**Upper-body assist exoskeleton: product brief**

**Who needs it, and why**
- Ceiling, duct and wiring fitters, and the workshops that train them.
- They work overhead for minutes at a time. Holding the arms up tires them, more than raising them.
- We want a worn suit that holds both raised arms. Help with raising them is welcome, not required.

**What it must hold**
- 2 kg in each hand, with the wearer's own arm.
- Holding torque: 29.4 N m at each shoulder, 12 N m at each elbow.
- 118 N leant on either raised elbow, one at a time.
- When the wearer relaxes, an arm sinks no more than 8° at either joint.

**Movement and fit**
- Upper arm to 110° forward of hanging; elbow bent to 110°.
- Held arms can swing 20° outward.
- Shoulder to elbow: 260 to 310 mm. Waist: 880 to 1,000 mm.
- Shoulder width adjusts by 50 mm, back length by 70 mm.
- Under 7 kg ready to work. Passes an 800 mm doorway with the arms hanging.

**Safety**
- Losing power must neither drop a loaded arm nor trap the wearer.
- The wearer frees each arm with that same hand, without letting go of the tool.
- One action frees both arms.

**Power, if it needs any**
- Three hours on the customer's 14.4 V, 1.5 Ah slide-on tool pack: 96 × 72 mm, 34 mm deep, on a T-rail 43.4 mm across.
- At a fixed bench, a 15 V adapter with a 5.5/2.1 mm plug.

**Surroundings**
- Indoors: dust, sweat and knocks against door frames.

**Business**
- 30 suits a year.
- A premium tool: cost matters, but after safety and fit.
- Built by a small machine builder, with no budget for moulds or press tools, and fitters who assemble between other jobs.

## Design

**1. What the arms ask for**

Forearm, hand and 2 kg weigh about 37 N. At the end of a 250 mm forearm that is 37 × 0.25 = 9.3 N m at the elbow, inside 12. At the shoulder it is 37 × 0.5 = 18.5 N m. The upper arm and the suit's own links bring that to about 26 N m, an estimate, and to about 29 at the longest arm setting. The 29.4 N m rating is therefore needed in full.

118 N on an elbow 250 mm out gives 29.5 N m, practically the same. With both arms at their rating, some 70 N each of arm, load and links also hangs on shoulders about 0.21 m ahead of the back frame. That bends it with 2 × (29.4 + 70 × 0.21) = 88 N m.

**2. Hold, don't lift**

- *Motors.* 29.4 N m at 90°/s is 46 W a shoulder. Two would empty the 21.6 Wh pack in about 14 minutes of lifting.
- *Balance springs.* Set for 2 kg, they push an empty hand up with 19.6 × 0.5 = 9.8 N m when the tool is laid down.
- *Friction brakes.* Two faces at 30 mm radius and a friction of 0.3 need 29.4 / (2 × 0.3 × 0.03) = 1,630 N of clamping.
- *Ratchets.* The tooth carries the load, and only a light pawl has to move.

I choose a ratchet at each shoulder and elbow. The wearer lifts freely, and the pawl holds.

**3. One lock, used four times**

The wheel is 70 mm across and 5 mm thick, with 90 teeth, so a step is 4°. Play on its hexagon adds about 1.5° and the pawl 0.25°: about 6° of sinking. The tooth force is 29.4 / 0.0345 = 850 N. On a face of 0.95 × 5 mm that is 180 MPa, so the wheel is hardened 42CrMo4 and the pawl hardened O1. The pawl's 6 mm pin is held at both ends: 850 / (2 × 28.3) = 15 MPa in shear.

Wheel and pawl turn over for the other arm, and the body has pin holes for both hands. The shaft is hollow, with a 9 mm bore, so the lead passes through the joint. It runs in flanged polymer bushes. A buffered pin in a blind track of the link ends the travel.

**4. Which way power acts**

If springs engaged the pawls and current freed them, a flat battery would trap the wearer. So current lets the pawl in: a 4 N solenoid holds a collar off the pawl's peg, against a 3.2 N spring. Without current the collar presses on the peg with 2.6 × 12 = 31 N mm, against 1.5 × 13 = 20 N mm from the pawl's own spring.

The pawl pivots outside the tooth's line of force, so a loaded tooth draws it in. It stays until the wearer takes the weight, and then leaves. Until then nothing drops, and nobody is trapped.

Both solenoids of an arm return their current through a switch under that hand's thumb. A chest button cuts all four. With both arms held up neither hand reaches it, so a second one, in series with it, sits on the right shoulder pad for the chin. None of them depends on the controller.

**5. Following the shoulder**

A fixed shoulder joint would stop the arms swinging sideways. Each arm hangs on two free hinges behind the shoulder. The outer one stands upright at work, so the load has almost no moment about it and the arm stays where it is swung. The inner one lifts with the shoulder blade and falls back on an M8 screw. At this hinge's rating of 24 N m the screw takes 24 / 0.0149 = 1,600 N. That screw is also the levelling adjustment. Both hinges use a 10 mm pin in two bushes.

**6. Back frame and vest**

A moulded back shell would need a mould that 30 suits cannot pay for. I use a 40 × 20 × 1.5 mm aluminium tube. Two bent 3 mm plates, one on each face, join it to the hinge forks.

Each of the six yoke joints has four M4 screws, two of them in 6 mm shear sleeves. Pressed sleeves leave no room for bending scatter, so their seats are drilled and reamed through both pieces at assembly.

The 88 N m leaves through a back plate that pushes and a belt plate that pulls. At the shortest back setting they are 150 mm apart: 88 / 0.15 = 590 N each. Webbing goes round bars in the plates, so no pull passes through foam. Two cushions leave a 30 mm gap over the backbone.

**7. Fitting the wearer**

- Upper arm: a 23.9 mm tongue in a 24 mm channel, 250 to 320 mm in steps of 10.
- Shoulder width: each branch moves 30 mm in steps of 10.
- Back length: the belt plate moves 80 mm in steps of 20.
- The elbow lies in an open cup, the forearm in a tray and two straps.

**8. Power and leads**

Four solenoids held on 0.2 A take 4 × 0.8 = 3.2 W, and the electronics 0.5 W. Lamps that always shine would add 3.5 W and leave 21.6 / 7.2 = 3.0 h, with no reserve. So the controller lights them for one second when a lock changes, some four times a minute: 3.5 × 4 / 60 = 0.2 W. That makes about 4 W. One harness an arm runs inside the ribbed covers. Glands and grommets are split, so leads go in with their plugs on.

**Making, at 30 a year**

- Lock bodies, links, forks, knuckles: milled 6061-T6. Inside corners are 3.2 mm or more in the lock's pockets, for a 6 mm cutter.
- Ratchet wheel: laser blank, milled teeth, then hardened. Pawl: milled, hardened, bores ground.
- Lock shafts, pivot pins, collars: turned; the shafts' hexagons are then milled.
- Yoke, vest plates, cup, tray: laser-cut, then bent or rolled where needed.
- Ribbed covers, upper-arm covers, lock caps, box, lid, pods: nylon powder printing, which needs no mould. Light rings: resin printing. Forearm covers: laser-cut ABS.
- Tubes: sawn and drilled in a jig.
- Foam and webbing: cut flat, then sewn or glued.
- Bought: solenoids, bushes, dowels, battery, display, switches, buckles.

**Assembly and service**

1. Build the four locks, with the arm and thumb leads through their shafts; fit them to links and slides.
2. Set the rivet nuts and the yoke's nut block in the spine tube. Screw the yoke together in a jig by its plain screws, ream the seats, press in the sleeves.
3. Thread on the covers; hang branches and arms on their pins.
4. Level the outer hinges with the rest screws.
5. Fit vest, box and harnesses; slide in the battery; proof-load locks and frame.

For greasing, a lock's bridge slips off its shaft and pins. Reamed yoke pieces stay together as a marked set.

**Check against the brief**

- 2 kg a hand; 29.4 and 12 N m: the locks are sized for it, with no reserve at the longest arm. To be tested.
- 118 N on an elbow: **missed** at every setting. Even without the weight of the suit's own links, the shoulder's rating allows only 29.4 / 0.26 = 113 N at 260 mm, and 92 N at 320. At 250 mm it takes the whole rating, with nothing left for those links, and I doubt that tubes and yoke plates bear it with a margin: to be tested. Shoulder locks must be sized for 118 × 0.32 = 38 N m, and tubes and yoke for 118 × (0.32 + 0.21) = 63 N m, plus 88 / 2 = 44 from the other arm; the links' moment, still to be worked out, comes on top of each. Both may add weight.
- Sinking under 8°: met, about 6°, but **missed** for a forearm leaning back past upright.
- Shoulder 110°, elbow 110°: met, 130° and 125°.
- 20° outward: about 24° by estimate, to be tested. Beyond that the shoulder blade lifts, and the wearer carries that share.
- Arm length and back length: met, 250 to 320 mm and 80 mm.
- Waist: met, 840 to 1,050 mm.
- Shoulder width: about 56 mm by estimate, to be tested.
- Under 7 kg: the pieces add up to about 6.1 kg. To be weighed. The stronger shoulders and frame and the second elbow ratchets must fit in the 0.9 kg left.
- 800 mm doorway: about 700 mm at the widest setting, to be tested.
- Power loss: met. A loaded arm frees only once it is lifted slightly. A wearer who hasn't noticed could then drop it, so the main board's buzzer sounds whenever the solenoids' supply fails. It draws 10 mA from its own 0.47 F capacitor, which falls from 5 to 3 V in 0.47 × 2 / 0.01 = 94 s. A lead that breaks on the way to one arm leaves that supply up. So the main board also measures the current to each arm's solenoids, and the controller sounds the buzzer for three seconds when it drops, as it does at the thumb switch too. Whether it is heard beside a drill is to be tested.
- Same-hand release: each thumb has its switch, but on a fixed stalk. The reach is to be tested on small and large hands.
- One action for both arms: to be tested. With both arms held up neither hand reaches the chest button, so the chin presses the one on the shoulder pad, 90 mm to the side. A chin some 120 mm ahead of the neck's axis comes 120 × sin 50° = 92 mm to the side when the head turns by 50°. Whether small and large wearers get down to it, and whether it is pressed by mistake, is to be tested.
- Three hours: met with a new pack, 21.6 / 3.9 = 5.5 h. To be tested on a used one. With a second solenoid held at each elbow too, that gives 21.6 / (3.9 + 2 × 0.8) = 3.9 h.
- 15 V adapter: met, the box has a 5.5/2.1 mm socket and its supply is laid out for 15 V.
- Tool pack: to be tested. The contacts have only 0.1 mm of room in the pack's slots, and the printed lid that places them scatters more. So they float in it, and the pack lines them up: they stand on 1 mm of sponge rubber, and their screws, drawn only snug, have 0.5 mm of room all round.
- Dust, sweat and knocks: **missed** for dust. The locks have covers but no seals. They need them, since grit could keep a pawl out and drop an arm. How to close the hollow shaft, the lead's window under the solenoid, the 4 mm hole through which a pen frees the lock and the gap round the light ring, without hindering pawl or greasing, has to be worked out. Sweat and knocks are to be tested.
- Cost: not costed. Parts and assembly hours have to be priced before release.

One more danger is left: the ratchets hold one way, so a forearm leaning back past upright is not held. It could bring the tool down on the wearer's head, so each elbow needs a second, opposite ratchet, let in past upright and freed by the same thumb switch; its room, weight and current have to be worked out. The model below doesn't have these ratchets yet, nor the stronger shoulders and frame, nor the locks' seals. All three hold up its release.

design.py (build123d, millimetres) builds the pieces and their assembly, and ends with product, the parts list, where each made piece names the folder of its shop programs. Its other words: bodies: what moves as one, the first standing still; joins: how the copies of a body hold; joints: a tree, each at 0 in the pose drawn; stops: copies that meet at the end of a range; followers: pushed along until they touch; springs: their two ends; cables: drawn only; order: each copy with the way it comes from, and how far; show: about six seconds of the product at work; stands: false if it is held, hung or bolted down; mounted: what a wall, door or bench holds; carries: the load of its use; yearly: how many are made in a year; spec: the ratings, loads, sizes and flows of such a product; drives: what moves each axis; tools: tool points with their payload; tolerances: datums, sizes and fits that matter, by piece. Part 1 of 4:

FILE: design.py
"""An upper-body exoskeleton: ratchet locks at shoulder and elbow hold the wearer's raised arms."""

import math
from functools import cache

from build123d import *


RIGHT, LEFT = 1, -1
HANDS = (RIGHT, LEFT)

# ---------------------------------------------------------------- Axes and pose
HEADING, SPINE_AT, SPINE_LEAN = 90, (-173, 0, 1371), 5  # the wearer faces +y; the top of the ribbed spine, as worn
YOKE_KINK, YOKE_LEAN = 65, 35
WING_ROOT, WING_HEIGHT, WING_SWEEP, WING_RISE, WING_L = 36, 44, 15, 8, 52
BRANCH_L, SWIVEL_REACH, LOCK_LEAN, NECK_DROP = 170, 115, 8, 17
SWIVEL_TWIST, SWIVEL_PITCH = 38, -7  # they stand the swivel's axis upright with the blade at rest, so that the load has no moment about it
UPPER_ARM_L, FOREARM_L = 250, 250  # the upper arm at its shortest setting
BLADE_REST, BLADE_LIFT, BLADE_TRIM = 4, 40, 3  # the blade lies at rest both at work and with the arm hanging; its screw only levels the swivel
BLADE_RANGE, SWIVEL_RANGE, SHOULDER_RANGE, ELBOW_RANGE = (BLADE_REST - BLADE_LIFT, BLADE_REST), (0, 100), (-30, 130), (0, 125)
HANGING = 90 + NECK_DROP  # from the shoulder lock's neck to the hanging arm
OVERHEAD = dict(blade=BLADE_REST, swivel=60, shoulder=109, elbow=32)  # at work
GATHERED, SPREAD = dict(swivel=72), dict(blade=-24, swivel=65)  # the held arms swung in, and swung out with the shoulder blades
POSE = {RIGHT: dict(blade=-10, swivel=70, shoulder=9, elbow=56), LEFT: dict(blade=BLADE_REST, swivel=58, shoulder=-7, elbow=8)}

# ---------------------------------------------------------------- Standard sizes
PITCH = {2.5: 0.45, 3: 0.5, 4: 0.7, 5: 0.8, 8: 1.25}
CLEAR = {2.5: 2.9, 3: 3.4, 4: 4.5, 5: 5.5}
HEADS = {"ISO4762": {2.5: (4.5, 2.5), 3: (5.5, 3)}, "ISO10642": {3: (6.72, 1.86), 4: (8.96, 2.48)},
         "ISO7380": {2.5: (4.7, 1.4), 3: (5.7, 1.65), 4: (7.6, 2.2), 5: (9.5, 2.75)}, "TAPPING": {2.2: (4.2, 1.8), 2.9: (5.5, 2.4)}}
PILOT = {2.2: 1.7, 2.9: 2.3}  # for screws that form their thread in nylon
LEAD = 0.4  # lead-in chamfer
DOWEL_FIT = 0.02  # reamed under size for a pressed m6 dowel, over size where it slips in
BUSH_PRESS, JOURNAL_PLAY = 0.04, 0.05  # a polymer bush is sold oversize for an H7 seat; the play comes off its shaft
PRINT_PLAY = 0.3  # between a sintered piece and what it slides on

# ---------------------------------------------------------------- Lock: z outboard from the body's inner face, x along its neck
BODY_R, NECK_W, NECK_END, NECK_BLEND, BODY_H, BODY_EDGE = 45, 42, 80, 45, 17.5, 0.8
BODY_WALL, BODY_FLOOR, DECK, HUB_R, RIB_W, POCKET_R = 2.5, 2, 11.5, 21, 12, 3.2
MAIN_BUSH, TOP_BUSH = (20, 23, 7, 30, 1.5), (15, 17, 6, 23, 1)  # bore, outside, length, flange and its thickness; they bear 80 MPa at rest
MAIN_JOURNAL, TOP_JOURNAL = MAIN_BUSH[0] - JOURNAL_PLAY, TOP_BUSH[0] - JOURNAL_PLAY
THRUST_Z, END_PLAY, BOARD_Z, FLANGE_ROOM = 3.5, 0.1, 23.5, 1
SHIM = (15, 21, 0.2)  # DIN 988, one at each end of the top bush
MAIN_SEAT_Z, TOP_SEAT_Z = THRUST_Z + END_PLAY + MAIN_BUSH[4], BOARD_Z - SHIM[2] - TOP_BUSH[4]
FLANGE_D, FLANGE_T, LINK_GAP, RECESS_D, RECESS_H, FLANGE_PCD = 36, 4, 1, 37, 3.3, 28
SHAFT_SHOULDER_D, SHAFT_HEX, SHAFT_END, SHAFT_BORE, SHAFT_MOUTH = 23, 16.9, 26, 9, (13, 10)  # the bore passes a JST SH plug of 7 poles
CABLE_BUSH, LINER_BORE, GLUE_PLAY = (7.8, 18, 12, 1), 11, 0.06  # the bush's bore, length, flange and its thickness
CLIP_GROOVE = (14.3, 1.1)  # DIN 471 for a shaft of 15
WHEEL_R, WHEEL_T, WHEEL_Z, WHEEL_HEX, HEX_CORNER, TEETH = 35, 5, 12, 17, 1.6, 90
TOOTH_FACE, TOOTH_LAND = 1, 0.3
TOOTH_ROOT_R = 0.52
WHEEL_HOLE_D, WHEEL_HOLE_R, WHEEL_FIXTURE_R = 14, 21.5, 26
PAWL_Z, PAWL_T = WHEEL_Z + WHEEL_T / 2, BODY_H - DECK - 0.3  # the pawl fills the room between deck and bridge
PAWL_PIN, PAWL_PIN_D, PAWL_BORE, PAWL_NOSE_ANGLE, PAWL_PLAY, PAWL_LIFT = (41, 12), 6, 6.05, 45, 0.15, 8.8
PEG_X, PEG_D, PEG_L, PEG_PRESS = 47, 3, 20, 0.01  # a hardened m6 dowel, which is sold oversize; it is pressed in until it is flush with the pawl's underside
MAGNET_X, MAGNET_HOLE = 54, 3.1
PAWL_TAIL, SPRING_X, SPRING_PLUG = (60, -7), 54, (4, 4)  # the tail's end and the face that the spring presses; the set screw behind the spring
CHAMBER_END, TAIL_ROOM = 48.5, (62, 20)
STOP_R, STOP_PIN_D, BUFFER_D, BUFFER_L = 27.5, 5, 9, 6
NECK_HOLES = [(x, y) for x in (54, 74) for y in (-15, 15)]  # four M4 on 20 x 30
NECK_THREAD, RIM_THREAD, FOOT_THREAD = 7.2, 8, 9
RIM_SCREW_R, RIM_BOSS_R, RIM_ANGLES = 40.5, 4, (72, 144, 216, 288)
FOOT_HOLES = [(73, -8), (73, 8)]
BRIDGE_T, BOSS_D, POST_D, POST_Y = 3, 29, 6.5, 16.5
BRIDGE_TOP = BODY_H + BRIDGE_T
BRIDGE_RELIEF = (28.5, 14, 1.8)  # middle radius, width, depth
RING_BOARD_R, RING_BOARD_BORE, RING_BOARD_T, TONGUE_W, TONGUE_END, LAMP_R = 39, 23, 1.2, 20, 64, 32
ONWARD_SOCKET_X, SOLENOID_SOCKET, SENSOR_X = -16.5, (52, 6.3), 54.7
RING_R, RING_BORE_R, RING_TOP, RING_SEAT, SHELL, RING_LUGS = 43.5, 20, 34.5, 33, 1.5, (50, 135, 225, 310)
CAP_R, CAP_TOP, BLOCK_W, BLOCK_END, BLOCK_ROOF, CAP_SCREW_Z = 21.5, 41.5, 24, 64.5, 14, 38.5
STRAP_T, STRAP_TIP, STRAP_FOOT, FOOT_BAR, TIP_SCREW_X, LEAD_Z = 1, 4, 78.5, (10, 40), 9, 27
HARNESS_D, ARM_LEAD_D, CORE_D, LEAD_CLIP = 4.2, 3, 0.8, (8, 1.2, 9)  # the clip's width, tab and loop
SOLENOID, SOLENOID_X, SOLENOID_FRAME, COIL_D, STROKE = (26, 14, 13), 17, 1.6, 9.6, 3
SOLENOID_SCREWS = [(22, 4), (38, -4)]  # tapped in the frame, beside the crown of the coil
BATTERY_VOLTS, SOLENOID_OHMS = 14.4, 20
PLUNGER_D, PLUNGER_SPAN, ROD_D, STUD_L = 5, (15, 34), 4, 5
PLUNGER_Z, ROD_END = CAP_TOP - SOLENOID[2] / 2, SOLENOID_X + SOLENOID[0] + STROKE
COLLAR_X, COLLAR_D, COLLAR_T, COLLAR_HUB_D, STEM_D, STEM_END, COLLAR_THREAD = 49.6, 12.4, 1.5, 5.4, 6, 64, 6.5  # the hub passes over the peg
HAND_RELEASE_D = 4  # through this hole a pen pushes the collar's stem, and frees the lock by hand
RELEASE_SPRING_X = COLLAR_X + COLLAR_T
SPRINGS = {"pawl": dict(outer=3, wire=0.3, active_coils=12, fitted_length=10, free_length=12.7),  # 0.8 N, and 1.5 N lifted
           "release": dict(outer=7.5, wire=0.5, active_coils=8, fitted_length=round(BLOCK_END - RELEASE_SPRING_X, 1), free_length=29.5)}  # 3.2 N, and 2.6 N with the pawl out
SPRING_WALL = SPRINGS["pawl"]["fitted_length"] - PAWL_TAIL[1]

# ---------------------------------------------------------------- Arm: x along the link, z outboard
LINK_HUB_R, LINK_T, SLIDE_START = 34.5, 8, UPPER_ARM_L - NECK_END
UPPER_END = SLIDE_START - 0.5
UPPER_CHANNEL, UPPER_FLOOR, UPPER_GROOVE, HUB_GROOVE, TRACK_DEPTH = (36, 24), 2, 5, 5, 6  # the channel's start and width
SLIDE_T, SLIDE_END, SLIDE_POCKET, SLIDE_PLAY, SLIDE_TONGUE_T = 10, UPPER_ARM_L - 37, (6, 20), 0.1, 5  # the pocket's end walls and width
SLIDE_SCREWS, SLIDE_STEP, SLIDE_TRAVEL = [(140, 0), (160, 0)], 10, 70  # the upper arm is set from 250 to 320 long
SLIDE_HOLES = [(x, 0) for x in range(SLIDE_SCREWS[0][0] - SLIDE_TRAVEL, SLIDE_SCREWS[1][0] + 1, SLIDE_STEP)]
SHOULDER_TRACKS = [[360 - HANGING - a for a in reversed(SHOULDER_RANGE)], (35, 95)]  # the buffer's track, and one that only lightens
ELBOW_TRACKS = [[180 - a for a in reversed(ELBOW_RANGE)], (210, 305)]
COVER_START, COVER_STEP, COVER_HIGH, COVER_LOW, COVER_SEAT = 47, 90, 19.5, 9, 5.5
COVER_SCREWS = [(x, y) for x in (60, 122, 142) for y in (-15.5, 15.5)]
OUTLET, OUTLET_Z, ARM_PLUG_X = (18, 5.5), 13.7, 150
FORE_W, FORE_FLOOR, FORE_GROOVE, FORE_WELL = 24, 3, 3.2, (8.4, 14)  # the well keeps the lead off the metal where it twists
FORE_POCKETS, FORE_POCKET_W = [(54, 156), (175, 197)], 14
FORE_COVER, FORE_COVER_T = (49, FOREARM_L - 0.5), 1
CUP_SCREWS = [(UPPER_ARM_L - x, 15) for x in (64, 44)]  # on the elbow slide, which holds the cup clear of the forearm's hub
TRAY_SCREWS = [(x, y) for x in (166, 206) for y in (-6.5, 6.5)]
CRADLE_T, CRADLE_TOP, CUSHION_T = 2, 12, 5
CUP_T, CUP_RISE, CUP_R, CUP_WRAP, CUP_LIP = 3, 8, 45, 145, 6  # it goes round under an elbow of 80 across, and up its inner side
CUP_START, CUP_END, CUP_TOP, CUSHION_HOLE_D = UPPER_ARM_L - 72, UPPER_ARM_L + 58, 24, 9
CUP_SIDE, CUP_FLOOR = (UPPER_ARM_L - 26, 42), (UPPER_ARM_L - 14, 100)  # its rear edge: how far along the arm, and how far round it
CUP_RIM = (UPPER_ARM_L - 4, UPPER_ARM_L + 46)
TRAY_X, TRAY_DROP, TRAY_R, TRAY_LIP = (156, 216), 13, 41, 16  # for a forearm of 72 across
TRAY_MIDDLE = sum(TRAY_X) / 2
WEBBING_W, WEBBING_T = 25, 1.5
STRAPS_X, STRAP_WAY = {"forearm": 80, "wrist": TRAY_MIDDLE}, (26, 1.7)  # each strap runs through the link, under its cover
STRAP_LOOPS = {"forearm": (8, 50), "wrist": (TRAY_DROP, TRAY_R)}  # drop and radius
POD_X, POD_ANGLE, POD_REACH, POD_STALK, POD_FOOT_R, POD_HEAD, POD_LEAD_D = 236, 25, 105, (16, 8), 12.5, (18, 20), 4.4
POD_SCREWS, POD_SEAT, POD_WELL_D, POD_BORE = [(0, -8), (0, 8)], 3.8, 9, 6  # the pod's spigot lines the link's well

# ---------------------------------------------------------------- Back frame: x forward, z up the spine
TUBE_W, TUBE_T, TUBE_WALL = 40, 20, 1.5
SPINE_TUBE, SPINE_MITRE = (-410, YOKE_KINK - 2.5), YOKE_LEAN / 2  # the mitred end bears both yoke plates at their kink
LENGTH_HOLES = list(range(-340, -219, 20))  # back length: the belt plate moves along them in steps of 20
WAIST_BOLTS, BELT_BOLTS, BACK_BOLTS, RIVET_NUT = (-400, -380), (-320, -280), (-110, -70), (7, 8, 10)  # the nut's body, sunk head and length
SEGMENT_PITCH, SEGMENT_W, SEGMENT_CREST, SEGMENT_WALL = 27, 57, 15, 2
SEGMENT_NECK, SEGMENT_SLOT, DUCT_W, DUCT_T, DUCT_NOTCH = 6, 26, 51, 14, (9, 6)  # the duct passes a JST SH plug of 10 poles
SPINE_SEGMENTS, BRANCH_SEGMENTS = 10, 5
YOKE_T, YOKE_BEND_R, STEM_W, WING_W, WING_NOSE, YOKE_BLEND = 3, 8, 54, 56, 5, 24
WING_NOTCH = -2  # the knuckle's neck swings into it when the blade lifts
INNER_NOSE, INNER_NOTCH = -16, (36, 16)  # the inner plate leaves room for the knuckle's tail and the rest screw
STEM_HOLES = [(y, z) for y in (-10, 10) for z in (9, 30)]
NUT_BLOCK, LEDGE_PIN_D = (3, 36, 14), 3  # its ends and its lightening hole; it stands on a pin across the tube
WING_HOLES = [(x, z) for x in (-39, -24) for z in (-13, 13)]
SHEAR_SLEEVE, STEM_SLEEVES, WING_SLEEVES = (4.5, 6, 6), STEM_HOLES[1::2], WING_HOLES[2:]  # ISO 13337, round two screws of each joint; they take the shear
PIVOT_D, PIVOT_HEAD, PIVOT_GROOVE, PIVOT_TAIL = 10, (15, 2.5), (8, 1.05), 1.5
PIVOT_BUSH = (PIVOT_D, 12, 9, 18, 1)
FORK_W, FORK_GAP, FORK_THROAT, FORK_BAR, FORK_TANG, FORK_SLOT = 53, 38.8, 19, 7, (44, 36), (31, 14)
REST_PIN, REST_PIN_SIZE, BACK_PIN, BACK_PIN_SIZE, PIN_WALL = (14.9, 194), (8, 55), (14.2, 65), (6, 50), 2.5  # radius and angle about the pivot
REST_SCREW, REST_TAIL = (8, 16), (12, 21.5, 13)  # the tail's thickness, reach and width
EYE_R, KNUCKLE_W, KNUCKLE_SEAT, KNUCKLE_COLLAR, PLUG_T = 9.5, 36.6, 15, (2.5, 43), 16.6
NECK_TAPER, KNUCKLE_WAIST, SWIVEL_TAIL, NECK_R = 19, 12, (15.5, 4.1), 5.2
SWIVEL_SEAT, SWIVEL_NECK = 20, 11.5  # where the tube bears, and where the twisted eye ends beside the collar
PLUGS = {"blade": (51, (25, 45), (35,)), "swivel": (86, (60, 80), (31, 47, 70))}  # end, tapped holes, lightening holes
PLUG_HOLE_D, PLUG_THREAD, PLUG_LEAD = 11, 10, 0.8
PLUG_OUT = 20  # the swivel's plug stands so far out of its tube; it goes right in, with one segment less, or 10 further out
BRANCH_TUBE_L = BRANCH_L - KNUCKLE_SEAT - SWIVEL_SEAT - PLUG_OUT
WIDTH_HOLES = [10, 30, *range(55, 106, 10)]  # shoulder width, in steps of 10
SWIVEL_STOP, SWIVEL_STOP_D, THROAT_R = (12.5, -129.2), 4, 4.2
BRACKET_THROAT, BRACKET_WEB, BRACKET_END = 18, 27, SWIVEL_REACH - 48

# ---------------------------------------------------------------- Control box
WAIST_T, WAIST_PLATE = 3, (118, 88)
BOX_W, BOX_H, BOX_Z, BOX_SEAM, BOX_BACK, BOX_WALL, BOX_R = 135, 122, -388, -54, -76, 2, 7
BOX_TOP, BOX_BOTTOM = BOX_Z + BOX_H / 2, BOX_Z - BOX_H / 2
BOX_MOUNTS = [(y, BOX_Z + z) for y in (-50, 50) for z in (-35, 35)]  # four M4 on 100 x 70
LID_SCREWS = [(y, BOX_Z + z) for y in (-60.5, 60.5) for z in (-54, 54)]
CHANNEL, LID_SEAT = (42, -21), BOX_SEAM - 3
MAIN_BOARD, MAIN_BOARD_X, MAIN_BOARD_Z = (120, 68, 1.6), -31, BOX_Z - 13
MAIN_BOARD_HOLES = [(-56, 29), (0, 29), (56, 29), (-36, -29), (36, -29)]
SOCKETS = dict(battery=(22, -25), inlet=(50, -16), power=(50, -2), stop=(50, 12), display=(-13, 22), arm=(38, 26))
GLAND_X, GLAND_Y, GLAND_D, INLET_AT, ROCKER_AT, STOP_LEAD_AT = -6, 38, 16, (-10, -52), (-3, BOX_TOP - 24), (-2, -55)
SOUND_SLOTS, SOUND_SLOT = [(-42, y) for y in range(-12, 13, 4)], (14, 1.6)  # under the buzzer
DISPLAY_Z, WINDOW, DISPLAY_HOLES = BOX_TOP - 25, (68, 24, 1), (75, 31)  # a 16 x 2 character module
FLOOR_CABLE, FLOOR_PLUG = [(-253, -31, 590), (-272, -15, 380), (-254, -42, 200), (-296, -12, 9), (-345, -175, 9), (-375, -290, 9)], (18, 60)  # its far end
BATTERY, BATTERY_Z, DOCK_NECK, DOCK_HEAD, DOCK_END = (34, 96, 72), BOX_Z - 23, (36, 3), (44, 3.5), -48  # a 14.4 V slide pack

# ---------------------------------------------------------------- Vest: flat patterns, x round the body, y up
PLATE_X, PLATE_T, VEST_SPACER_D, SCREW_ROOM = 17, 2.5, 16, 11
BACK_PLATE, BACK_SLOT = (130, -125, -40), (-52, -48)  # a shoulder webbing goes round the bar above each slot
BACK_CUSHION, BACK_CUSHION_T, BACKBONE_W = (53, -160, -40), 10, 30  # one each side of the backbone, under the back plate
BELT_PLATE, BELT_PLATE_T, BELT_SLOT = (86, 76, 64), 4, (69, 76)  # half its width, its height in the middle and at the ends
BELT_WINDOW = [(18, 7, 6), (62, 22, 6)]  # it widens outward, as the bending falls
PAD_X, PAD_T, BAND_T, BINDING_W = PLATE_X + PLATE_T + WEBBING_T, 5, 4, 7
PAD_HALF = [(56, -354, 25), (56, 20, 200), (76, 125, 300), (118, 255, 150), (108, 445, 22), (58, 445, 22), (68, 255, 100), (26, 112, 18)]
PAD_LEGS = [(-25, 30, 147), (95, 140, 97)]  # straight, angle, inner radius
BAND_HALF = [(98, -356, 150), (255, -272, 200), (420, -258, 12), (420, -152, 12), (283, -152, 20), (250, -205, 50), (150, -212, 80), (74, -130, 90), (74, -34, 12)]
BAND_LEGS = [(84, 90, 64), (61, 90, 103)]
BELT_Z = sum(BELT_BOLTS) / 2
BELT_W, BELT_LINE = 50, [(120, BELT_Z), (230, -244), (330, -222)]
BELT_LOOP, BELT_TAIL = [(11, -48, 15), (2, 28, 15), (2, -20, 70)], [(20, -180, WEBBING_T), (20, -35, 111.5)]  # the tails let the girth go from 840 to 1050
SHOULDER_LINE, SHOULDER_LOOP = [(25, 0), (52, 122), (93, 260), (83, 400)], [(9, -19, 20), (2, 18, 20), (2, -9, 154)]
LUMBAR_SEAM = [(63, -205, 0), (70, -228, 20), (122, -228, 12), (133, -250, 0)]
LADDER_AT, BUCKLE, STOP_POD, STOP_POD_AT, STOP_LEAD_Z = (362, -164), (60, 60, 11), (30, 30, 19), (-397, -176), 5.3
CHIN_POD_AT, CHIN_LEAD_X = (-90, 300), 6  # a second stop button on the right shoulder, and where its lead enters the first one's pod


# ================================================================ Helpers
def polar(r, angle):
    return (r * math.cos(math.radians(angle)), r * math.sin(math.radians(angle)))


def outline(corners, close=True):
    """A wire through (x, y) or (x, y, radius) corners."""
    spots, edges, ends = [Vector(*c[:2]) for c in corners], [], []
    for k, corner in enumerate(corners):
        here, radius = spots[k], corner[2] if len(corner) > 2 else 0
        if not radius:
            ends.append((here, None, here))
            continue
        back, on = (spots[k - 1] - here).normalized(), (spots[(k + 1) % len(spots)] - here).normalized()
        half = math.radians(back.get_angle(on)) / 2
        middle = here + (back + on).normalized() * (radius / math.sin(half) - radius)
        ends.append((here + back * (radius / math.tan(half)), middle, here + on * (radius / math.tan(half))))
    for k, (start, middle, end) in enumerate(ends):
        if middle is not None:
            edges.append(Edge.make_three_point_arc(start, middle, end))
        following = ends[(k + 1) % len(ends)][0]
        if (close or k < len(ends) - 1) and (following - end).length > 1e-6:
            edges.append(Edge.make_line(end, following))
    return Wire(edges)


def shape(corners):
    """The face inside such a wire, looking up."""
    face = Face(outline(corners))
    return face if face.normal_at().Z > 0 else -face


def both_sides(half):
    return [*half, *[(-c[0], *c[1:]) for c in reversed(half)]]


def above_and_below(half):
    return [*half, *[(c[0], -c[1], *c[2:]) for c in reversed(half)]]


def span(x0, x1, y0, y1, r=0):
    return shape([(x0, y0, r), (x1, y0, r), (x1, y1, r), (x0, y1, r)])


def hexagon(flats):
    return [(*polar(flats / math.sqrt(3), a), HEX_CORNER) for a in range(0, 360, 60)]


def loop_round(rollers):
    """The face inside a band that is drawn tight round (x, y, radius) rollers, anticlockwise."""
    normals, edges = [], []
    for (x0, y0, r0), (x1, y1, r1) in zip(rollers, rollers[1:] + rollers[:1]):
        normals.append(math.degrees(math.atan2(y1 - y0, x1 - x0) - math.acos((r0 - r1) / math.hypot(x1 - x0, y1 - y0))))
    for k, (x, y, r) in enumerate(rollers):
        (x1, y1, r1), arrives, leaves = rollers[(k + 1) % len(rollers)], normals[k - 1], normals[k]
        arc = [Vector(x, y) + Vector(polar(r, a)) for a in (arrives, arrives + (leaves - arrives) % 360 / 2, leaves)]
        edges += [Edge.make_three_point_arc(*arc), Edge.make_line(arc[-1], Vector(x1, y1) + Vector(polar(r1, leaves)))]
    return Face(Wire(edges))


def corners_of(sketch, concave):
    """The sharp inside or outside corners of a sketch."""
    found = []
    for face in sketch.faces():
        for vertex in face.vertices():
            ways = [e.tangent_at(0) if (e.position_at(0) - Vector(vertex)).length < 1e-4 else -e.tangent_at(1)
                    for e in face.edges() if not e.is_closed and min((e.position_at(t) - Vector(vertex)).length for t in (0, 1)) < 1e-4]
            if len(ways) == 2 and ways[0].get_angle(ways[1]) < 175 and face.is_inside(Vector(vertex) + (ways[0] + ways[1]).normalized() * 0.05) != concave:
                found.append(vertex)
    return found


def turned(profile):
    """A body of revolution about z, from (radius, z) corners."""
    return Solid.revolve(Plane.XZ * shape(profile), 360, Axis.Z)


def tapped(d, depth):
    """A blind tapped hole from z = 0 down, with the core drilled on past the thread."""
    core, end = (d - PITCH[d]) / 2, depth + 2.5 * PITCH[d]
    return turned([(0, 0), (d / 2, 0), (d / 2, -depth), (core, -depth), (core, -end), (0, -end - 0.36 * core)])


def bore(d, depth, both=False):
    """A bore from z = 0 down, with a lead-in at its mouth."""
    r = d / 2
    far = [(r, LEAD - depth), (r + LEAD, -depth)] if both else [(r, -depth)]
    return turned([(0, 0), (r + LEAD, 0), (r, -LEAD), *far, (0, -depth)])


def drilled(d, depth):
    """A blind hole from z = 0 down, which ends in the drill's point."""
    return turned([(0, 0), (d / 2, 0), (d / 2, -depth), (0, -depth - 0.18 * d)])


def countersunk(d, depth):
    head, r = HEADS["ISO10642"][d][0] / 2 + 0.02, CLEAR[d] / 2
    return turned([(0, 0), (head, 0), (r, r - head), (r, -depth), (0, -depth)])


def sink(tool, places):
    """Takes the tool out of the part at each place."""
    with Locations(*places):
        add(tool, mode=Mode.SUBTRACT)


def down(z, points):
    return [Pos(x, y, z) for x, y in points]


def up(z, points):
    return [Pos(x, y, z) * Rot(180, 0, 0) for x, y in points]


def facing(origin, normal):
    return Plane(origin, z_dir=normal).location


def level(z):
    return Plane.XY.offset(z)


def athwart(x):
    """A sketch plane across the spine: its x is the wearer's left, its y is up."""
    return Plane.YZ.offset(x)


def handed(part, hand, plane=Plane.XZ):
    return part if hand == RIGHT else part.mirror(plane)


# A bend is (x, y, way, angle, inner radius): where it begins on the flat, and the direction in which it runs.
def k_factor(bend, t):
    return 0.38 if bend[4] <= t else 0.43 if bend[4] <= 3 * t else 0.5


def allowance(bend, t):
    return math.radians(abs(bend[3])) * (bend[4] + k_factor(bend, t) * t)


def bend_frame(bend):
    return Pos(bend[0], bend[1]) * Rot(0, 0, bend[2])


def bend_share(bend, t, point):
    return (Vector(point[0] - bend[0], point[1] - bend[1]).dot(Vector(*polar(1, bend[2])))) / allowance(bend, t)


def bends_along(legs, t, way):
    """Bends one after the other, from (straight, angle, radius) legs."""
    bends, run = [], 0
    for straight, angle, radius in legs:
        bends.append((*polar(run + straight, way), way, angle, radius))
        run += straight + allowance(bends[-1], t)
    return bends


def run_of(legs, t):
    """How far such legs reach on the flat."""
    return sum(straight + allowance((0, 0, 0, angle, radius), t) for straight, angle, radius in legs)


def lay(point, t, bends):
    """Where the bends take the flat at that point."""
    place = Location()
    for bend in bends:
        share, pivot = min(bend_share(bend, t, point), 1), bend[4] + t if bend[3] > 0 else -bend[4]
        if share > 0:
            place *= bend_frame(bend) * Pos(0, 0, pivot) * Rot(0, -bend[3] * share, 0) * Pos(-allowance(bend, t) * share, 0, -pivot) * bend_frame(bend).inverse()
    return place


def folded(flat, t, bends):
    """The sheet after bending. The flat's underside lies on z = 0, and a positive angle folds up."""
    flat = flat.face()
    zones = [bend_frame(b) * span(0, allowance(b, t), -2000, 2000) for b in bends]
    solids = [lay(tuple(cell.center()), t, bends) * Solid.extrude(cell, (0, 0, t)) for cell in Sketch([flat]).cut(*zones).faces()]
    for bend, zone in zip(bends, zones):
        frame, length = bend_frame(bend), allowance(bend, t)
        for cell in (Sketch([flat]) & zone).faces():
            sections, widths, count = [], [], max(round(length / 4), 3)
            for x in (length * k / count for k in range(count + 1)):
                cuts = (Sketch([flat]) & (frame * Edge.make_line((x, -2000), (x, 2000)))).edges()
                cut = frame.inverse() * min(cuts, key=lambda e: cell.distance_to(e.center()))
                y0, y1 = sorted(v.Y for v in cut.vertices())
                widths.append((round(y0, 4), round(y1, 4)))
                here = tuple((frame * Pos(x, (y0 + y1) / 2)).position)
                sections.append(lay(here, t, bends) * frame * Wire.make_polygon([(x, y0, 0), (x, y1, 0), (x, y1, t), (x, y0, t)]))
            if len(set(widths)) > 1:
                solids.append(Solid.make_loft(sections))
            else:
                hinge = Axis((0, 0, bend[4] + t if bend[3] > 0 else -bend[4]), (0, -math.copysign(1, bend[3]), 0))
                before = lay(tuple((frame * Pos(0, sum(widths[0]) / 2)).position), t, bends) * frame
                solids.append(Solid.revolve(Face(sections[0]), abs(bend[3]), Axis((before * hinge.location).position, Plane(before * hinge.location).z_dir)))
    return solids[0].fuse(*solids[1:], tol=1e-4).solid()


def on_sheet(point, t, bends):
    return (lay(point, t, bends) * Pos(*point)).position


def trim(path, section, t, bends):
    """A tape of that section (sideways, height) along a path on the bent sheet."""
    def spot(edge, u, side, z):
        point, way = edge.position_at(u), edge.tangent_at(u)
        return on_sheet((point.X + way.Y * side, point.Y - way.X * side, z), t, bends)

    faces, edges = [], path.order_edges()
    for edge in edges:
        count = max(round(edge.length / 6), 5)
        rails = [Edge.make_spline([spot(edge, k / count, side, z) for k in range(count + 1)], parameters=list(range(count + 1))) for side, z in section]
        faces += [Face.make_surface_from_curves(a, b) for a, b in zip(rails, rails[1:] + rails[:1])]
    if not path.is_closed:
        faces += [Face.make_surface(Wire.make_polygon([spot(edges[k], -k, side, z) for side, z in section])) for k in (0, -1)]
    return Solid(Shell(faces)).fix()


# ================================================================ Lock
FLANGE_SCREWS = [polar(FLANGE_PCD / 2, a) for a in (45, 135, 225, 315)]
FLANGE_DOWELS = [(0, -FLANGE_PCD / 2), (0, FLANGE_PCD / 2)]
PAWL_PINS = [PAWL_PIN, (PAWL_PIN[0], -PAWL_PIN[1])]  # one carries the pawl, by the hand of the lock; both dowel the bridge
RIM_SCREWS = [polar(RIM_SCREW_R, a) for a in RIM_ANGLES]
POSTS = [(0, -POST_Y), (0, POST_Y)]
WHEEL_HOLES = [polar(WHEEL_HOLE_R, a) for a in range(30, 360, 60)]
WHEEL_FIXTURE = [polar(WHEEL_FIXTURE_R, a) for a in range(0, 360, 120)]  # they hold the blank while its teeth are cut
PLUG_THREAD_END = SPRING_WALL - 1.5 * PITCH[SPRING_PLUG[0]]


def spring_bore(side, y):
    """A frame on the axis of the pawl spring's bore, that far from the middle and looking out."""
    return facing((SPRING_X, -side * y, PAWL_Z), (0, -side, 0))


@cache
def lock_outline(inset=0):
    with BuildSketch() as plan:
        Circle(BODY_R - inset)
        add(span(0, NECK_END - inset, inset - NECK_W / 2, NECK_W / 2 - inset))
        fillet(corners_of(plan.sketch_local, True), NECK_BLEND + inset)
        fillet(corners_of(plan.sketch_local, False), 3)
    return plan.sketch


@cache
def chamber_outline():
    """The room of wheel and pawl, inside the wall and the screw bosses."""
    with BuildSketch() as room:
        add(lock_outline(BODY_WALL))
        add(span(CHAMBER_END, NECK_END, -BODY_R, BODY_R), mode=Mode.SUBTRACT)
        with Locations(*RIM_SCREWS):
            Circle(RIM_BOSS_R, mode=Mode.SUBTRACT)
        fillet(corners_of(room.sketch_local, False), POCKET_R)
    return room.sketch


@cache
def well_outline():
    """The lightening well round the bearing hub, which leaves a rib for the stop pin and the deck under the pawl."""
    with BuildSketch() as well:
        add(chamber_outline())
        Circle(HUB_R, mode=Mode.SUBTRACT)
        add(shape(above_and_below([(0, RIB_W / 2), (PAWL_PIN[0] - 7, RIB_W / 2), (PAWL_PIN[0] - 7, BODY_R), (NECK_END, BODY_R)])), mode=Mode.SUBTRACT)
        fillet(corners_of(well.sketch_local, False), POCKET_R)
    return well.sketch


@cache
def make_lock_body():
    tail_end, tail_w = TAIL_ROOM
    with BuildPart() as body:
        extrude(lock_outline(), BODY_H)
        chamfer(body.faces().sort_by(Axis.Z)[0].edges(), BODY_EDGE)
        with BuildSketch(level(DECK)):
            add(chamber_outline())
            add(span(PAWL_PIN[0], tail_end, -tail_w / 2, tail_w / 2, POCKET_R))
        extrude(amount=BODY_H, mode=Mode.SUBTRACT)
        with BuildSketch(level(BODY_FLOOR)):
            add(well_outline())
            add(span(CHAMBER_END, tail_end + 2, -tail_w / 2, tail_w / 2, POCKET_R))
            add(span(tail_end - 2, tail_end + 6.5, BODY_WALL - NECK_W / 2, NECK_W / 2 - BODY_WALL, POCKET_R))
        extrude(amount=BODY_H, mode=Mode.SUBTRACT)
        sink(bore(RECESS_D, RECESS_H), up(0, [(0, 0)]))
        with Locations(*up(0, [(0, 0)])):
            Hole((MAIN_BUSH[3] + FLANGE_ROOM) / 2, MAIN_SEAT_Z)
        sink(bore(MAIN_BUSH[1], DECK), up(MAIN_SEAT_Z, [(0, 0)]))  # H7
        with Locations(*[spring_bore(side, NECK_W / 2 + 2) for side in HANDS]):  # the hand of the lock decides which takes the spring
            Hole((SPRING_PLUG[0] - PITCH[SPRING_PLUG[0]]) / 2, NECK_W / 2)
            Hole(SPRING_PLUG[0] / 2, NECK_W / 2 + 2 - PLUG_THREAD_END)
        sink(bore(PAWL_PIN_D - DOWEL_FIT, DECK), down(DECK, PAWL_PINS))
        sink(bore(STOP_PIN_D - DOWEL_FIT, DECK), up(0, [(STOP_R, 0)]))
        sink(tapped(4, NECK_THREAD), up(0, NECK_HOLES))
        sink(tapped(3, RIM_THREAD), down(BODY_H, RIM_SCREWS))
        sink(tapped(3, FOOT_THREAD), down(BODY_H, FOOT_HOLES))
    return body.part


@cache
def make_bridge():
    middle, width, depth = BRIDGE_RELIEF
    with BuildPart() as bridge:
        with BuildSketch(level(BODY_H)):
            add(lock_outline())
            add(span(PEG_X - 5, MAGNET_X + 3, -5, 5, POCKET_R), mode=Mode.SUBTRACT)
        extrude(amount=BRIDGE_T)
        with BuildSketch(level(BRIDGE_TOP)) as boss:
            Circle(BOSS_D / 2)
            SlotCenterToCenter(2 * POST_Y, POST_D, rotation=90)
            fillet(corners_of(boss.sketch_local, True), POCKET_R)
            add(span(TONGUE_END - 4, TONGUE_END, 2 - TONGUE_W / 2, TONGUE_W / 2 - 2, 1.5))
        extrude(amount=BOARD_Z - BRIDGE_TOP)
        with BuildSketch(level(BRIDGE_TOP)):
            SlotArc(Edge.make_circle(middle, start_angle=45, end_angle=315), width)
        extrude(amount=-depth, mode=Mode.SUBTRACT)
        with Locations((0, 0, BOARD_Z)):
            Hole((TOP_BUSH[3] + FLANGE_ROOM) / 2, BOARD_Z - TOP_SEAT_Z)
        sink(bore(TOP_BUSH[1], TOP_BUSH[2]), down(TOP_SEAT_Z, [(0, 0)]))  # H7
        sink(bore(PAWL_PIN_D + DOWEL_FIT, BRIDGE_T), up(BODY_H, PAWL_PINS))
        sink(countersunk(3, BRIDGE_T), down(BRIDGE_TOP, RIM_SCREWS))
        with Locations(*FOOT_HOLES):
            Hole(CLEAR[3] / 2)
        with Locations(*POSTS):
            Hole(2.5 / 2)
    return bridge.part


def shaft_profile():
    """The shaft's outside as (radius, z), from its outboard end to the flange's rim."""
    top, main, back = TOP_JOURNAL / 2, MAIN_JOURNAL / 2, FLANGE_T - LINK_GAP
    return [(top - LEAD, SHAFT_END), (top, SHAFT_END - LEAD), (top, WHEEL_Z + WHEEL_T), (main - 1, WHEEL_Z + WHEEL_T), (main, WHEEL_Z + WHEEL_T - 0.6),
            (main, THRUST_Z), (SHAFT_SHOULDER_D / 2, THRUST_Z), (SHAFT_SHOULDER_D / 2, back), (FLANGE_D / 2 - LEAD, back), (FLANGE_D / 2, back - LEAD), (FLANGE_D / 2, -LINK_GAP)]


@cache
def make_lock_shaft():
    mouth_d, mouth_l = SHAFT_MOUTH
    with BuildPart() as shaft:
        add(turned([(0, SHAFT_END), *shaft_profile(), (0, -LINK_GAP)]))
        with BuildSketch(level(BOARD_Z)):
            Circle(TOP_BUSH[0])
            Circle(CLIP_GROOVE[0] / 2, mode=Mode.SUBTRACT)
        extrude(amount=CLIP_GROOVE[1], mode=Mode.SUBTRACT)
        with BuildSketch(level(WHEEL_Z)):
            Circle(MAIN_BUSH[0])
            add(shape(hexagon(SHAFT_HEX)), mode=Mode.SUBTRACT)
        extrude(amount=WHEEL_T, mode=Mode.SUBTRACT)
        sink(bore(SHAFT_BORE, SHAFT_END), down(SHAFT_END, [(0, 0)]))
        sink(turned([(0, 0), (mouth_d / 2 + LEAD, 0), (mouth_d / 2, -LEAD), (mouth_d / 2, -mouth_l), (0, -mouth_l - 0.18 * mouth_d)]), up(-LINK_GAP, [(0, 0)]))
        sink(bore(4 - DOWEL_FIT, FLANGE_T), up(-LINK_GAP, FLANGE_DOWELS))
        with Locations(*FLANGE_SCREWS):
            Hole(4 / 2)
    return shaft.part


def tooth_gap():
    """A gap beside the radial face on +x: the root's centre, where the back flank leaves the root, and the next tip."""
    centre = Vector(WHEEL_R - TOOTH_FACE, -TOOTH_ROOT_R)
    tip = Vector(*polar(WHEEL_R, math.degrees(TOOTH_LAND / WHEEL_R) - 360 / TEETH))
    leaves = centre + ((tip - centre).normalized() * TOOTH_ROOT_R).rotate(Axis.Z, -math.degrees(math.acos(TOOTH_ROOT_R / (tip - centre).length)))
    return centre, leaves, tip


@cache
def make_ratchet_wheel():
    centre, leaves, tip = tooth_gap()
    land = Vector(*polar(WHEEL_R, -360 / TEETH))
    tooth = [Edge.make_line(land, tip), Edge.make_line(tip, leaves), Edge.make_three_point_arc(leaves, centre - Vector(TOOTH_ROOT_R, 0), (centre.X, 0)), Edge.make_line((centre.X, 0), (WHEEL_R, 0))]
    with BuildPart() as wheel:
        with BuildSketch():
            add(Face(Wire([place * edge for place in PolarLocations(0, TEETH, start_angle=PAWL_NOSE_ANGLE) for edge in tooth])))
            with Locations(*WHEEL_HOLES):
                Circle(WHEEL_HOLE_D / 2, mode=Mode.SUBTRACT)
            with Locations(*WHEEL_FIXTURE):
                Circle(CLEAR[4] / 2, mode=Mode.SUBTRACT)
            add(shape(hexagon(WHEEL_HEX)), mode=Mode.SUBTRACT)
        extrude(amount=WHEEL_T / 2, both=True)
    return wheel.part


@cache
def make_pawl():
    """The pivot lies outside the line of force of the tooth, so that load draws the nose in."""
    _, leaves, tip = tooth_gap()
    flank = lambda u: Vector(u, leaves.Y + (tip.Y - leaves.Y) * (u - leaves.X) / (tip.X - leaves.X) + 0.02)
    toe, heel = WHEEL_R - TOOTH_FACE + 0.05, WHEEL_R + 1.1
    nose = [tuple(p.rotate(Axis.Z, PAWL_NOSE_ANGLE))[:2] for p in (flank(heel), flank(toe), Vector(toe, -PAWL_PLAY), Vector(WHEEL_R + 3.6, -PAWL_PLAY))]
    x, y, end, face = *PAWL_PIN, *PAWL_TAIL
    with BuildPart() as pawl:
        with BuildSketch():
            add(shape([(*nose[0], 1.6), nose[1], nose[2], (*nose[3], 1), (x + 6, y + 3.2, 8), (x + 6, 4, 3), (end, 4, 2), (end, face, 1.5), (PEG_X - 3, face, 3), (x - 5.8, y - 1.5, 8)]))
            with Locations(PAWL_PIN):
                Circle(PAWL_BORE / 2, mode=Mode.SUBTRACT)  # ground
            with Locations((PEG_X, 0)):
                Circle(PEG_D / 2, mode=Mode.SUBTRACT)  # ground
            with Locations((MAGNET_X, 0)):
                Circle(MAGNET_HOLE / 2, mode=Mode.SUBTRACT)
        extrude(amount=PAWL_T / 2, both=True)
    return pawl.part


@cache
def make_spring(kind):
    size = SPRINGS[kind]
    with BuildPart() as spring:
        with BuildSketch():
            Circle(size["outer"] / 2)
            Circle(size["outer"] / 2 - size["wire"], mode=Mode.SUBTRACT)
        extrude(amount=size["fitted_length"])
    return spring.part


def collar_profile():
    """The release collar's outside as (radius, z), from the shoulder of the solenoid's rod."""
    hub, stem, (face, seat, end) = COLLAR_HUB_D / 2, STEM_D / 2, [x - ROD_END for x in (COLLAR_X, RELEASE_SPRING_X, STEM_END)]
    return [(hub, 0), (hub, face), (COLLAR_D / 2, face), (COLLAR_D / 2, seat), (stem, seat), (stem, end - LEAD), (stem - LEAD, end)]


@cache
def make_release_collar():
    """Screwed on the solenoid's rod, which holds it off the pawl's peg. Without current the release spring presses it on the peg, and the pawl leaves once the load is lifted."""
    with BuildPart() as collar:
        add(turned([(0, 0), *collar_profile(), (0, STEM_END - ROD_END)]))
        sink(tapped(3, COLLAR_THREAD), up(0, [(0, 0)]))
    return collar.part


def solenoid_bracket_sheet():
    """Flat, thickness and bends; the flat's underside is the underside of the top."""
    first = (BLOCK_END - STRAP_T, 0, 0, -90, STRAP_T)
    leg = first[0] + allowance(first, STRAP_T)
    at_height = lambda z: leg + CAP_TOP - STRAP_T - z
    second = (at_height(BRIDGE_TOP + 2 * STRAP_T), 0, 0, 90, STRAP_T)
    foot = second[0] + allowance(second, STRAP_T) - BLOCK_END - 2 * STRAP_T
    with BuildSketch() as flat:
        add(span(STRAP_TIP, foot + STRAP_FOOT, -BLOCK_W / 2, BLOCK_W / 2, 2))
        add(span(foot + STRAP_FOOT - FOOT_BAR[0], foot + STRAP_FOOT, -FOOT_BAR[1] / 2, FOOT_BAR[1] / 2, 2))
        with Locations((TIP_SCREW_X, 0)):
            Circle(2.5 / 2, mode=Mode.SUBTRACT)
        with Locations(*SOLENOID_SCREWS):
            Circle(CLEAR[2.5] / 2, mode=Mode.SUBTRACT)
        add(span(at_height(LEAD_Z + 2.4), at_height(LEAD_Z - 2.4), -7.5, 7.5, 1), mode=Mode.SUBTRACT)  # passes the harness plug
        with Locations((at_height(PLUNGER_Z), 0)):
            Circle(HAND_RELEASE_D / 2, mode=Mode.SUBTRACT)
        with Locations(*[(foot + x, y) for x, y in FOOT_HOLES]):
            Circle(CLEAR[3] / 2, mode=Mode.SUBTRACT)
    return flat.sketch, STRAP_T, [first, second]


def bent(sheet):
    with BuildPart() as piece:
        add(folded(*sheet))
    return piece.part


@cache
def make_solenoid_bracket():
    return bent(solenoid_bracket_sheet())


@cache
def make_light_ring():
    with BuildPart() as ring:
        with BuildSketch(Plane.XZ):
            add(shape([(RING_R, BRIDGE_TOP), (RING_R, RING_TOP, 7), (CAP_R + 6, RING_TOP, 12), (CAP_R + 1, RING_SEAT), (RING_BORE_R, RING_SEAT), (RING_BORE_R, RING_SEAT - SHELL),
                       (CAP_R + 1.2, RING_SEAT - SHELL), (CAP_R + 6.2, RING_TOP - SHELL, 10), (RING_R - SHELL, RING_TOP - SHELL, 7 - SHELL), (RING_R - SHELL, BRIDGE_TOP)]))
        revolve(axis=Axis.Z)
        extrude(span(0, NECK_END, -BLOCK_W / 2 - PRINT_PLAY, BLOCK_W / 2 + PRINT_PLAY), CAP_TOP, mode=Mode.SUBTRACT)
    return ring.part


@cache
def make_centre_cap():
    board_top = BOARD_Z + RING_BOARD_T
    with BuildPart() as cap:
        add(turned([(0, RING_SEAT), (CAP_R, RING_SEAT), (CAP_R, CAP_TOP, 2), (0, CAP_TOP)]))
        with BuildSketch(Plane.XZ):
            add(shape([(BLOCK_ROOF, board_top + 0.4), (RING_BOARD_R + 1, board_top + 0.4), (RING_BOARD_R + 1, BRIDGE_TOP), (BLOCK_END, BRIDGE_TOP), (BLOCK_END, CAP_TOP, 1.2), (BLOCK_ROOF, CAP_TOP)]))
        extrude(amount=BLOCK_W / 2, both=True)
        with BuildSketch(level(CAP_TOP - SHELL)):
            Circle(CAP_R - SHELL)
        extrude(amount=-CAP_TOP, mode=Mode.SUBTRACT)
        extrude(span(BLOCK_ROOF, NECK_END, SHELL - BLOCK_W / 2, BLOCK_W / 2 - SHELL), CAP_TOP, mode=Mode.SUBTRACT)
        with BuildSketch(level(board_top)):
            with Locations(*POSTS):
                Circle(POST_D / 2)
        extrude(amount=CAP_TOP - 1 - board_top)
        with Locations(*down(RING_SEAT, [(0, s * (CAP_R - 2)) for s in (1, -1)])):  # webs from the posts to the wall
            Box(4, 2, CAP_TOP - 1 - RING_SEAT, align=(Align.CENTER, Align.CENTER, Align.MIN))
        for angle in RING_LUGS:  # they centre the light ring
            with BuildSketch(Plane.XZ.rotated((0, 0, angle - 4))):
                add(span(RING_BORE_R - 2, RING_BORE_R - PRINT_PLAY, RING_SEAT - SHELL, CAP_TOP - 1))
                add(span(RING_BORE_R - 2, CAP_R - 1, RING_SEAT + 0.5, CAP_TOP - 1))
            revolve(axis=Axis.Z, revolution_arc=8)
        with Locations((TIP_SCREW_X, 0, CAP_TOP - 3.5)):
            Cylinder(2.7, 7)
        with Locations((TIP_SCREW_X, 0, CAP_TOP)):
            Hole(PILOT[2.2] / 2, 7)
        with Locations(*down(CAP_TOP, POSTS)):
            CounterBoreHole(CLEAR[2.5] / 2, 2.4, CAP_TOP - CAP_SCREW_Z)
    return cap.part


@cache
def make_ring_board():
    with BuildPart() as board:
        with BuildSketch() as plan:
            Circle(RING_BOARD_R)
            add(span(0, TONGUE_END, -TONGUE_W / 2, TONGUE_W / 2, 1))
            fillet(corners_of(plan.sketch_local, True), 1)
            Circle(RING_BOARD_BORE / 2, mode=Mode.SUBTRACT)
            add(span(PEG_X - 4.2, PEG_X + 2.2, -3, 3, 2), mode=Mode.SUBTRACT)
            with Locations(*POSTS):
                Circle(2.7 / 2, mode=Mode.SUBTRACT)
        extrude(amount=RING_BOARD_T)
    return board.part

# ================================================================ Arm
def stop_track(start, end):
    """The blind way of the buffer in a link's hub; its ends are the joint's stops."""
    room = math.degrees(0.5 / STOP_R)
    with BuildSketch() as track:
        SlotArc(Edge.make_circle(STOP_R, start_angle=start + room, end_angle=end - room), BUFFER_D + 1)
    return track.sketch


LINK_BACK, SLIDE_BACK = -LINK_GAP - LINK_T, -LINK_GAP - SLIDE_T
CHANNEL_Z = LINK_BACK + UPPER_FLOOR
ELBOW_HOLES = [(UPPER_ARM_L - x, y) for x, y in NECK_HOLES]
CRADLE_Z, CUP_Z = LINK_BACK - CRADLE_T, SLIDE_BACK - CUP_T
CUP_HOLES = [(x, hand * y) for hand in HANDS for x, y in CUP_SCREWS]
POD_HOLES = [tuple((Pos(POD_X, 0) * Rot(0, 0, POD_ANGLE) * Pos(*hole)).position)[:2] for hole in POD_SCREWS]


def hub_holes():
    sink(countersunk(4, LINK_T), up(LINK_BACK, FLANGE_SCREWS))
    sink(bore(4 + DOWEL_FIT, LINK_T), down(-LINK_GAP, FLANGE_DOWELS))


def upper_channel():
    """The way of the elbow slide's tongue; its mouth is rounded, to lead the tongue in."""
    start, width = UPPER_CHANNEL
    return shape(above_and_below([(start, width / 2, POCKET_R + 1), (UPPER_END, width / 2, 3), (UPPER_END, NECK_W / 2), (UPPER_END + 10, NECK_W / 2)]))


@cache
def make_upper_arm_link(hand=RIGHT):
    with BuildPart() as link:
        with BuildSketch(level(-LINK_GAP)) as plan:
            Circle(LINK_HUB_R)
            add(span(0, UPPER_END, -NECK_W / 2, NECK_W / 2, 3))
            fillet(corners_of(plan.sketch_local, True), 20)
        extrude(amount=-LINK_T)
        for track in SHOULDER_TRACKS:
            extrude(level(-LINK_GAP) * stop_track(*track), TRACK_DEPTH, dir=(0, 0, -1), mode=Mode.SUBTRACT)
        with BuildSketch(level(-LINK_GAP)):
            add(upper_channel())
            add(span(-HUB_GROOVE, UPPER_CHANNEL[0] + 5, -UPPER_GROOVE / 2, UPPER_GROOVE / 2, UPPER_GROOVE / 2))
        extrude(amount=UPPER_FLOOR - LINK_T, mode=Mode.SUBTRACT)
        hub_holes()
        with Locations(*COVER_SCREWS):
            Hole(3 / 2)
        with Locations(*SLIDE_SCREWS):
            Hole(CLEAR[4] / 2)
    return handed(link.part, hand)


def slide_outline():
    tongue, tip = (UPPER_CHANNEL[1] - SLIDE_PLAY) / 2, SLIDE_HOLES[0][0] - 6
    return shape(above_and_below([(tip, tongue, 3), (SLIDE_START, tongue, POCKET_R), (SLIDE_START, NECK_W / 2, 3), (SLIDE_END, NECK_W / 2, 3)]))


@cache
def make_elbow_slide():
    """It carries elbow lock and cup. Its tongue lies between the walls of the link's channel, which take the moment, and two screws hold it at the wearer's length."""
    wall, width = SLIDE_POCKET
    with BuildPart() as slide:
        with BuildSketch(level(CHANNEL_Z)):
            add(slide_outline())
        extrude(amount=SLIDE_TONGUE_T)
        with BuildSketch(level(SLIDE_BACK)):
            add(slide_outline())
            add(span(SLIDE_START, SLIDE_END, -NECK_W, NECK_W), mode=Mode.INTERSECT)
        extrude(amount=SLIDE_T)
        with BuildSketch(level(-LINK_GAP)):
            add(span(SLIDE_START + wall, SLIDE_END - wall, -width / 2, width / 2, POCKET_R + 1))
        extrude(amount=UPPER_FLOOR - SLIDE_T, mode=Mode.SUBTRACT)
        sink(countersunk(4, SLIDE_T), up(SLIDE_BACK, ELBOW_HOLES))
        with Locations(*SLIDE_HOLES, *CUP_HOLES):
            Hole(4 / 2)
    return slide.part


def cover_body(wall):
    """The link cover's outside, or with a wall its room."""
    foot = -LINK_GAP - wall
    with BuildPart() as high:
        with BuildSketch(Plane.YZ.offset(COVER_START - 10)):
            add(shape(both_sides([(NECK_W / 2 - wall, foot), (NECK_W / 2 - wall, COVER_HIGH - wall, 7 - wall)])))
        extrude(amount=COVER_STEP - wall - COVER_START + 10)
        fillet(high.faces().sort_by(Axis.X)[-1].edges().filter_by(lambda e: e.center().Z > foot + 1), 2.5 - wall)
        with BuildSketch(Plane.YZ.offset(COVER_STEP - 10)):
            add(shape(both_sides([(NECK_W / 2 - 0.5 - wall, foot), (NECK_W / 2 - 0.5 - wall, COVER_LOW - wall, 5 - wall)])))
        extrude(amount=UPPER_END - wall - COVER_STEP + 10)
        Cylinder(COVER_START + wall, 4 * COVER_HIGH, mode=Mode.SUBTRACT)
    return high.part


@cache
def make_link_cover():
    with BuildPart() as cover:
        add(cover_body(0))
        add(cover_body(SHELL), mode=Mode.SUBTRACT)
        for x, y in COVER_SCREWS:
            with Locations((x, y, -LINK_GAP)):
                Cylinder(4.2, (COVER_HIGH if x < COVER_STEP else COVER_LOW) + LINK_GAP - 1.9, align=(Align.CENTER, Align.CENTER, Align.MIN))
        with Locations(*down(COVER_HIGH, COVER_SCREWS)):
            CounterBoreHole(CLEAR[3] / 2, 3, COVER_HIGH - COVER_SEAT)
        with BuildSketch(Plane.YZ.offset(COVER_STEP)):
            with Locations((0, OUTLET_Z)):
                SlotOverall(*OUTLET)
        extrude(amount=-2 * SHELL, mode=Mode.SUBTRACT)
    return cover.part


def lead_well(start, end):
    return span(start, end, -FORE_WELL[0] / 2, FORE_WELL[0] / 2, FORE_WELL[0] / 2)


@cache
def make_forearm_link(hand=RIGHT):
    with BuildPart() as link:
        with BuildSketch(level(-LINK_GAP)) as plan:
            Circle(LINK_HUB_R)
            add(span(0, FOREARM_L, -FORE_W / 2, FORE_W / 2, 6))
            fillet(corners_of(plan.sketch_local, True), 8)
            with Locations((POD_X, 0)):
                Circle(POD_WELL_D / 2, mode=Mode.SUBTRACT)
        extrude(amount=-LINK_T)
        for track in ELBOW_TRACKS:
            extrude(level(-LINK_GAP) * stop_track(*track), TRACK_DEPTH, dir=(0, 0, -1), mode=Mode.SUBTRACT)
        with BuildSketch(level(-LINK_GAP)):
            add(lead_well(-HUB_GROOVE, FORE_WELL[1]))
            add(span(0, POD_X, -FORE_GROOVE / 2, FORE_GROOVE / 2))
            for start, end in FORE_POCKETS:
                add(span(start, end, -FORE_POCKET_W / 2, FORE_POCKET_W / 2, POCKET_R + 1))
        extrude(amount=FORE_FLOOR - LINK_T, mode=Mode.SUBTRACT)
        with BuildSketch(level(-LINK_GAP)):
            with Locations(*[(x, 0) for x in STRAPS_X.values()]):
                Rectangle(STRAP_WAY[0], 2 * FORE_W)
        extrude(amount=-STRAP_WAY[1], mode=Mode.SUBTRACT)
        hub_holes()
        with Locations(*TRAY_SCREWS):
            Hole(4 / 2)
        with Locations(*POD_HOLES):
            Hole(3 / 2)
    return handed(link.part, hand)


def forearm_cover_sheet():
    """Taped over the link's pockets, strap ways and cable groove."""
    return span(*FORE_COVER, 0.5 - FORE_W / 2, FORE_W / 2 - 0.5, 5.5), FORE_COVER_T, []


@cache
def make_forearm_cover():
    with BuildPart() as cover:
        extrude(forearm_cover_sheet()[0], FORE_COVER_T)
    return cover.part


def cup_sheet(hand, cushion=False):
    """The elbow cup, or the cushion in it. The flat's top lies against the slide, and it curls away right under its screws."""
    t = CUSHION_T if cushion else CUP_T
    bend = (0, hand * CUP_RISE, -hand * 90, -CUP_WRAP, CUP_R - CUSHION_T * cushion)
    side, floor, rim = [CUP_RISE - allowance(bend, t) * wrap / CUP_WRAP for wrap in (CUP_SIDE[1], CUP_FLOOR[1], CUP_WRAP)]
    corners = [(CUP_END, CUP_TOP, 14), (CUP_START, CUP_TOP, 4), (CUP_START, CUP_RISE + 1, 4), (CUP_SIDE[0], side, 40), (CUP_FLOOR[0], floor, 60),
               *[(x, rim - CUP_LIP, 5) for x in CUP_RIM], (CUP_END, floor, 60)]
    with BuildSketch() as flat:
        add(shape([(x, hand * y, r) for x, y, r in corners]))
        with Locations(*[(x, hand * y) for x, y in CUP_SCREWS]):
            Circle((CUSHION_HOLE_D if cushion else CLEAR[4]) / 2, mode=Mode.SUBTRACT)
    return flat.sketch, t, [bend]


def tray_sheet(cushion=False):
    """The forearm tray, or the cushion in it, which is notched for the screws."""
    (x0, x1), t = TRAY_X, CUSHION_T if cushion else CRADLE_T
    bend = (0, -TRAY_DROP, -90, -180, TRAY_R - CUSHION_T * cushion)
    end = -TRAY_DROP - allowance(bend, t) - TRAY_LIP
    with BuildSketch() as flat:
        add(shape([(x1, CRADLE_TOP, 5), (x0, CRADLE_TOP, 5), (x0, end, 10), (x1, end, 10)]))
        if cushion:
            for x in {x for x, _ in TRAY_SCREWS}:
                add(shape([(x - 4.5, -11, 4.5), (x + 4.5, -11, 4.5), (x + 4.5, 20), (x - 4.5, 20)]), mode=Mode.SUBTRACT)
        else:
            with Locations(*TRAY_SCREWS):
                Circle(CLEAR[4] / 2, mode=Mode.SUBTRACT)
    return flat.sketch, t, [bend]


@cache
def make_elbow_cup(hand=RIGHT):
    """It reaches from the slide past the lock."""
    return bent(cup_sheet(hand))


@cache
def make_elbow_cushion(hand=RIGHT):
    return bent(cup_sheet(hand, True))


@cache
def make_forearm_tray():
    return bent(tray_sheet())


@cache
def make_tray_cushion():
    return bent(tray_sheet(True))
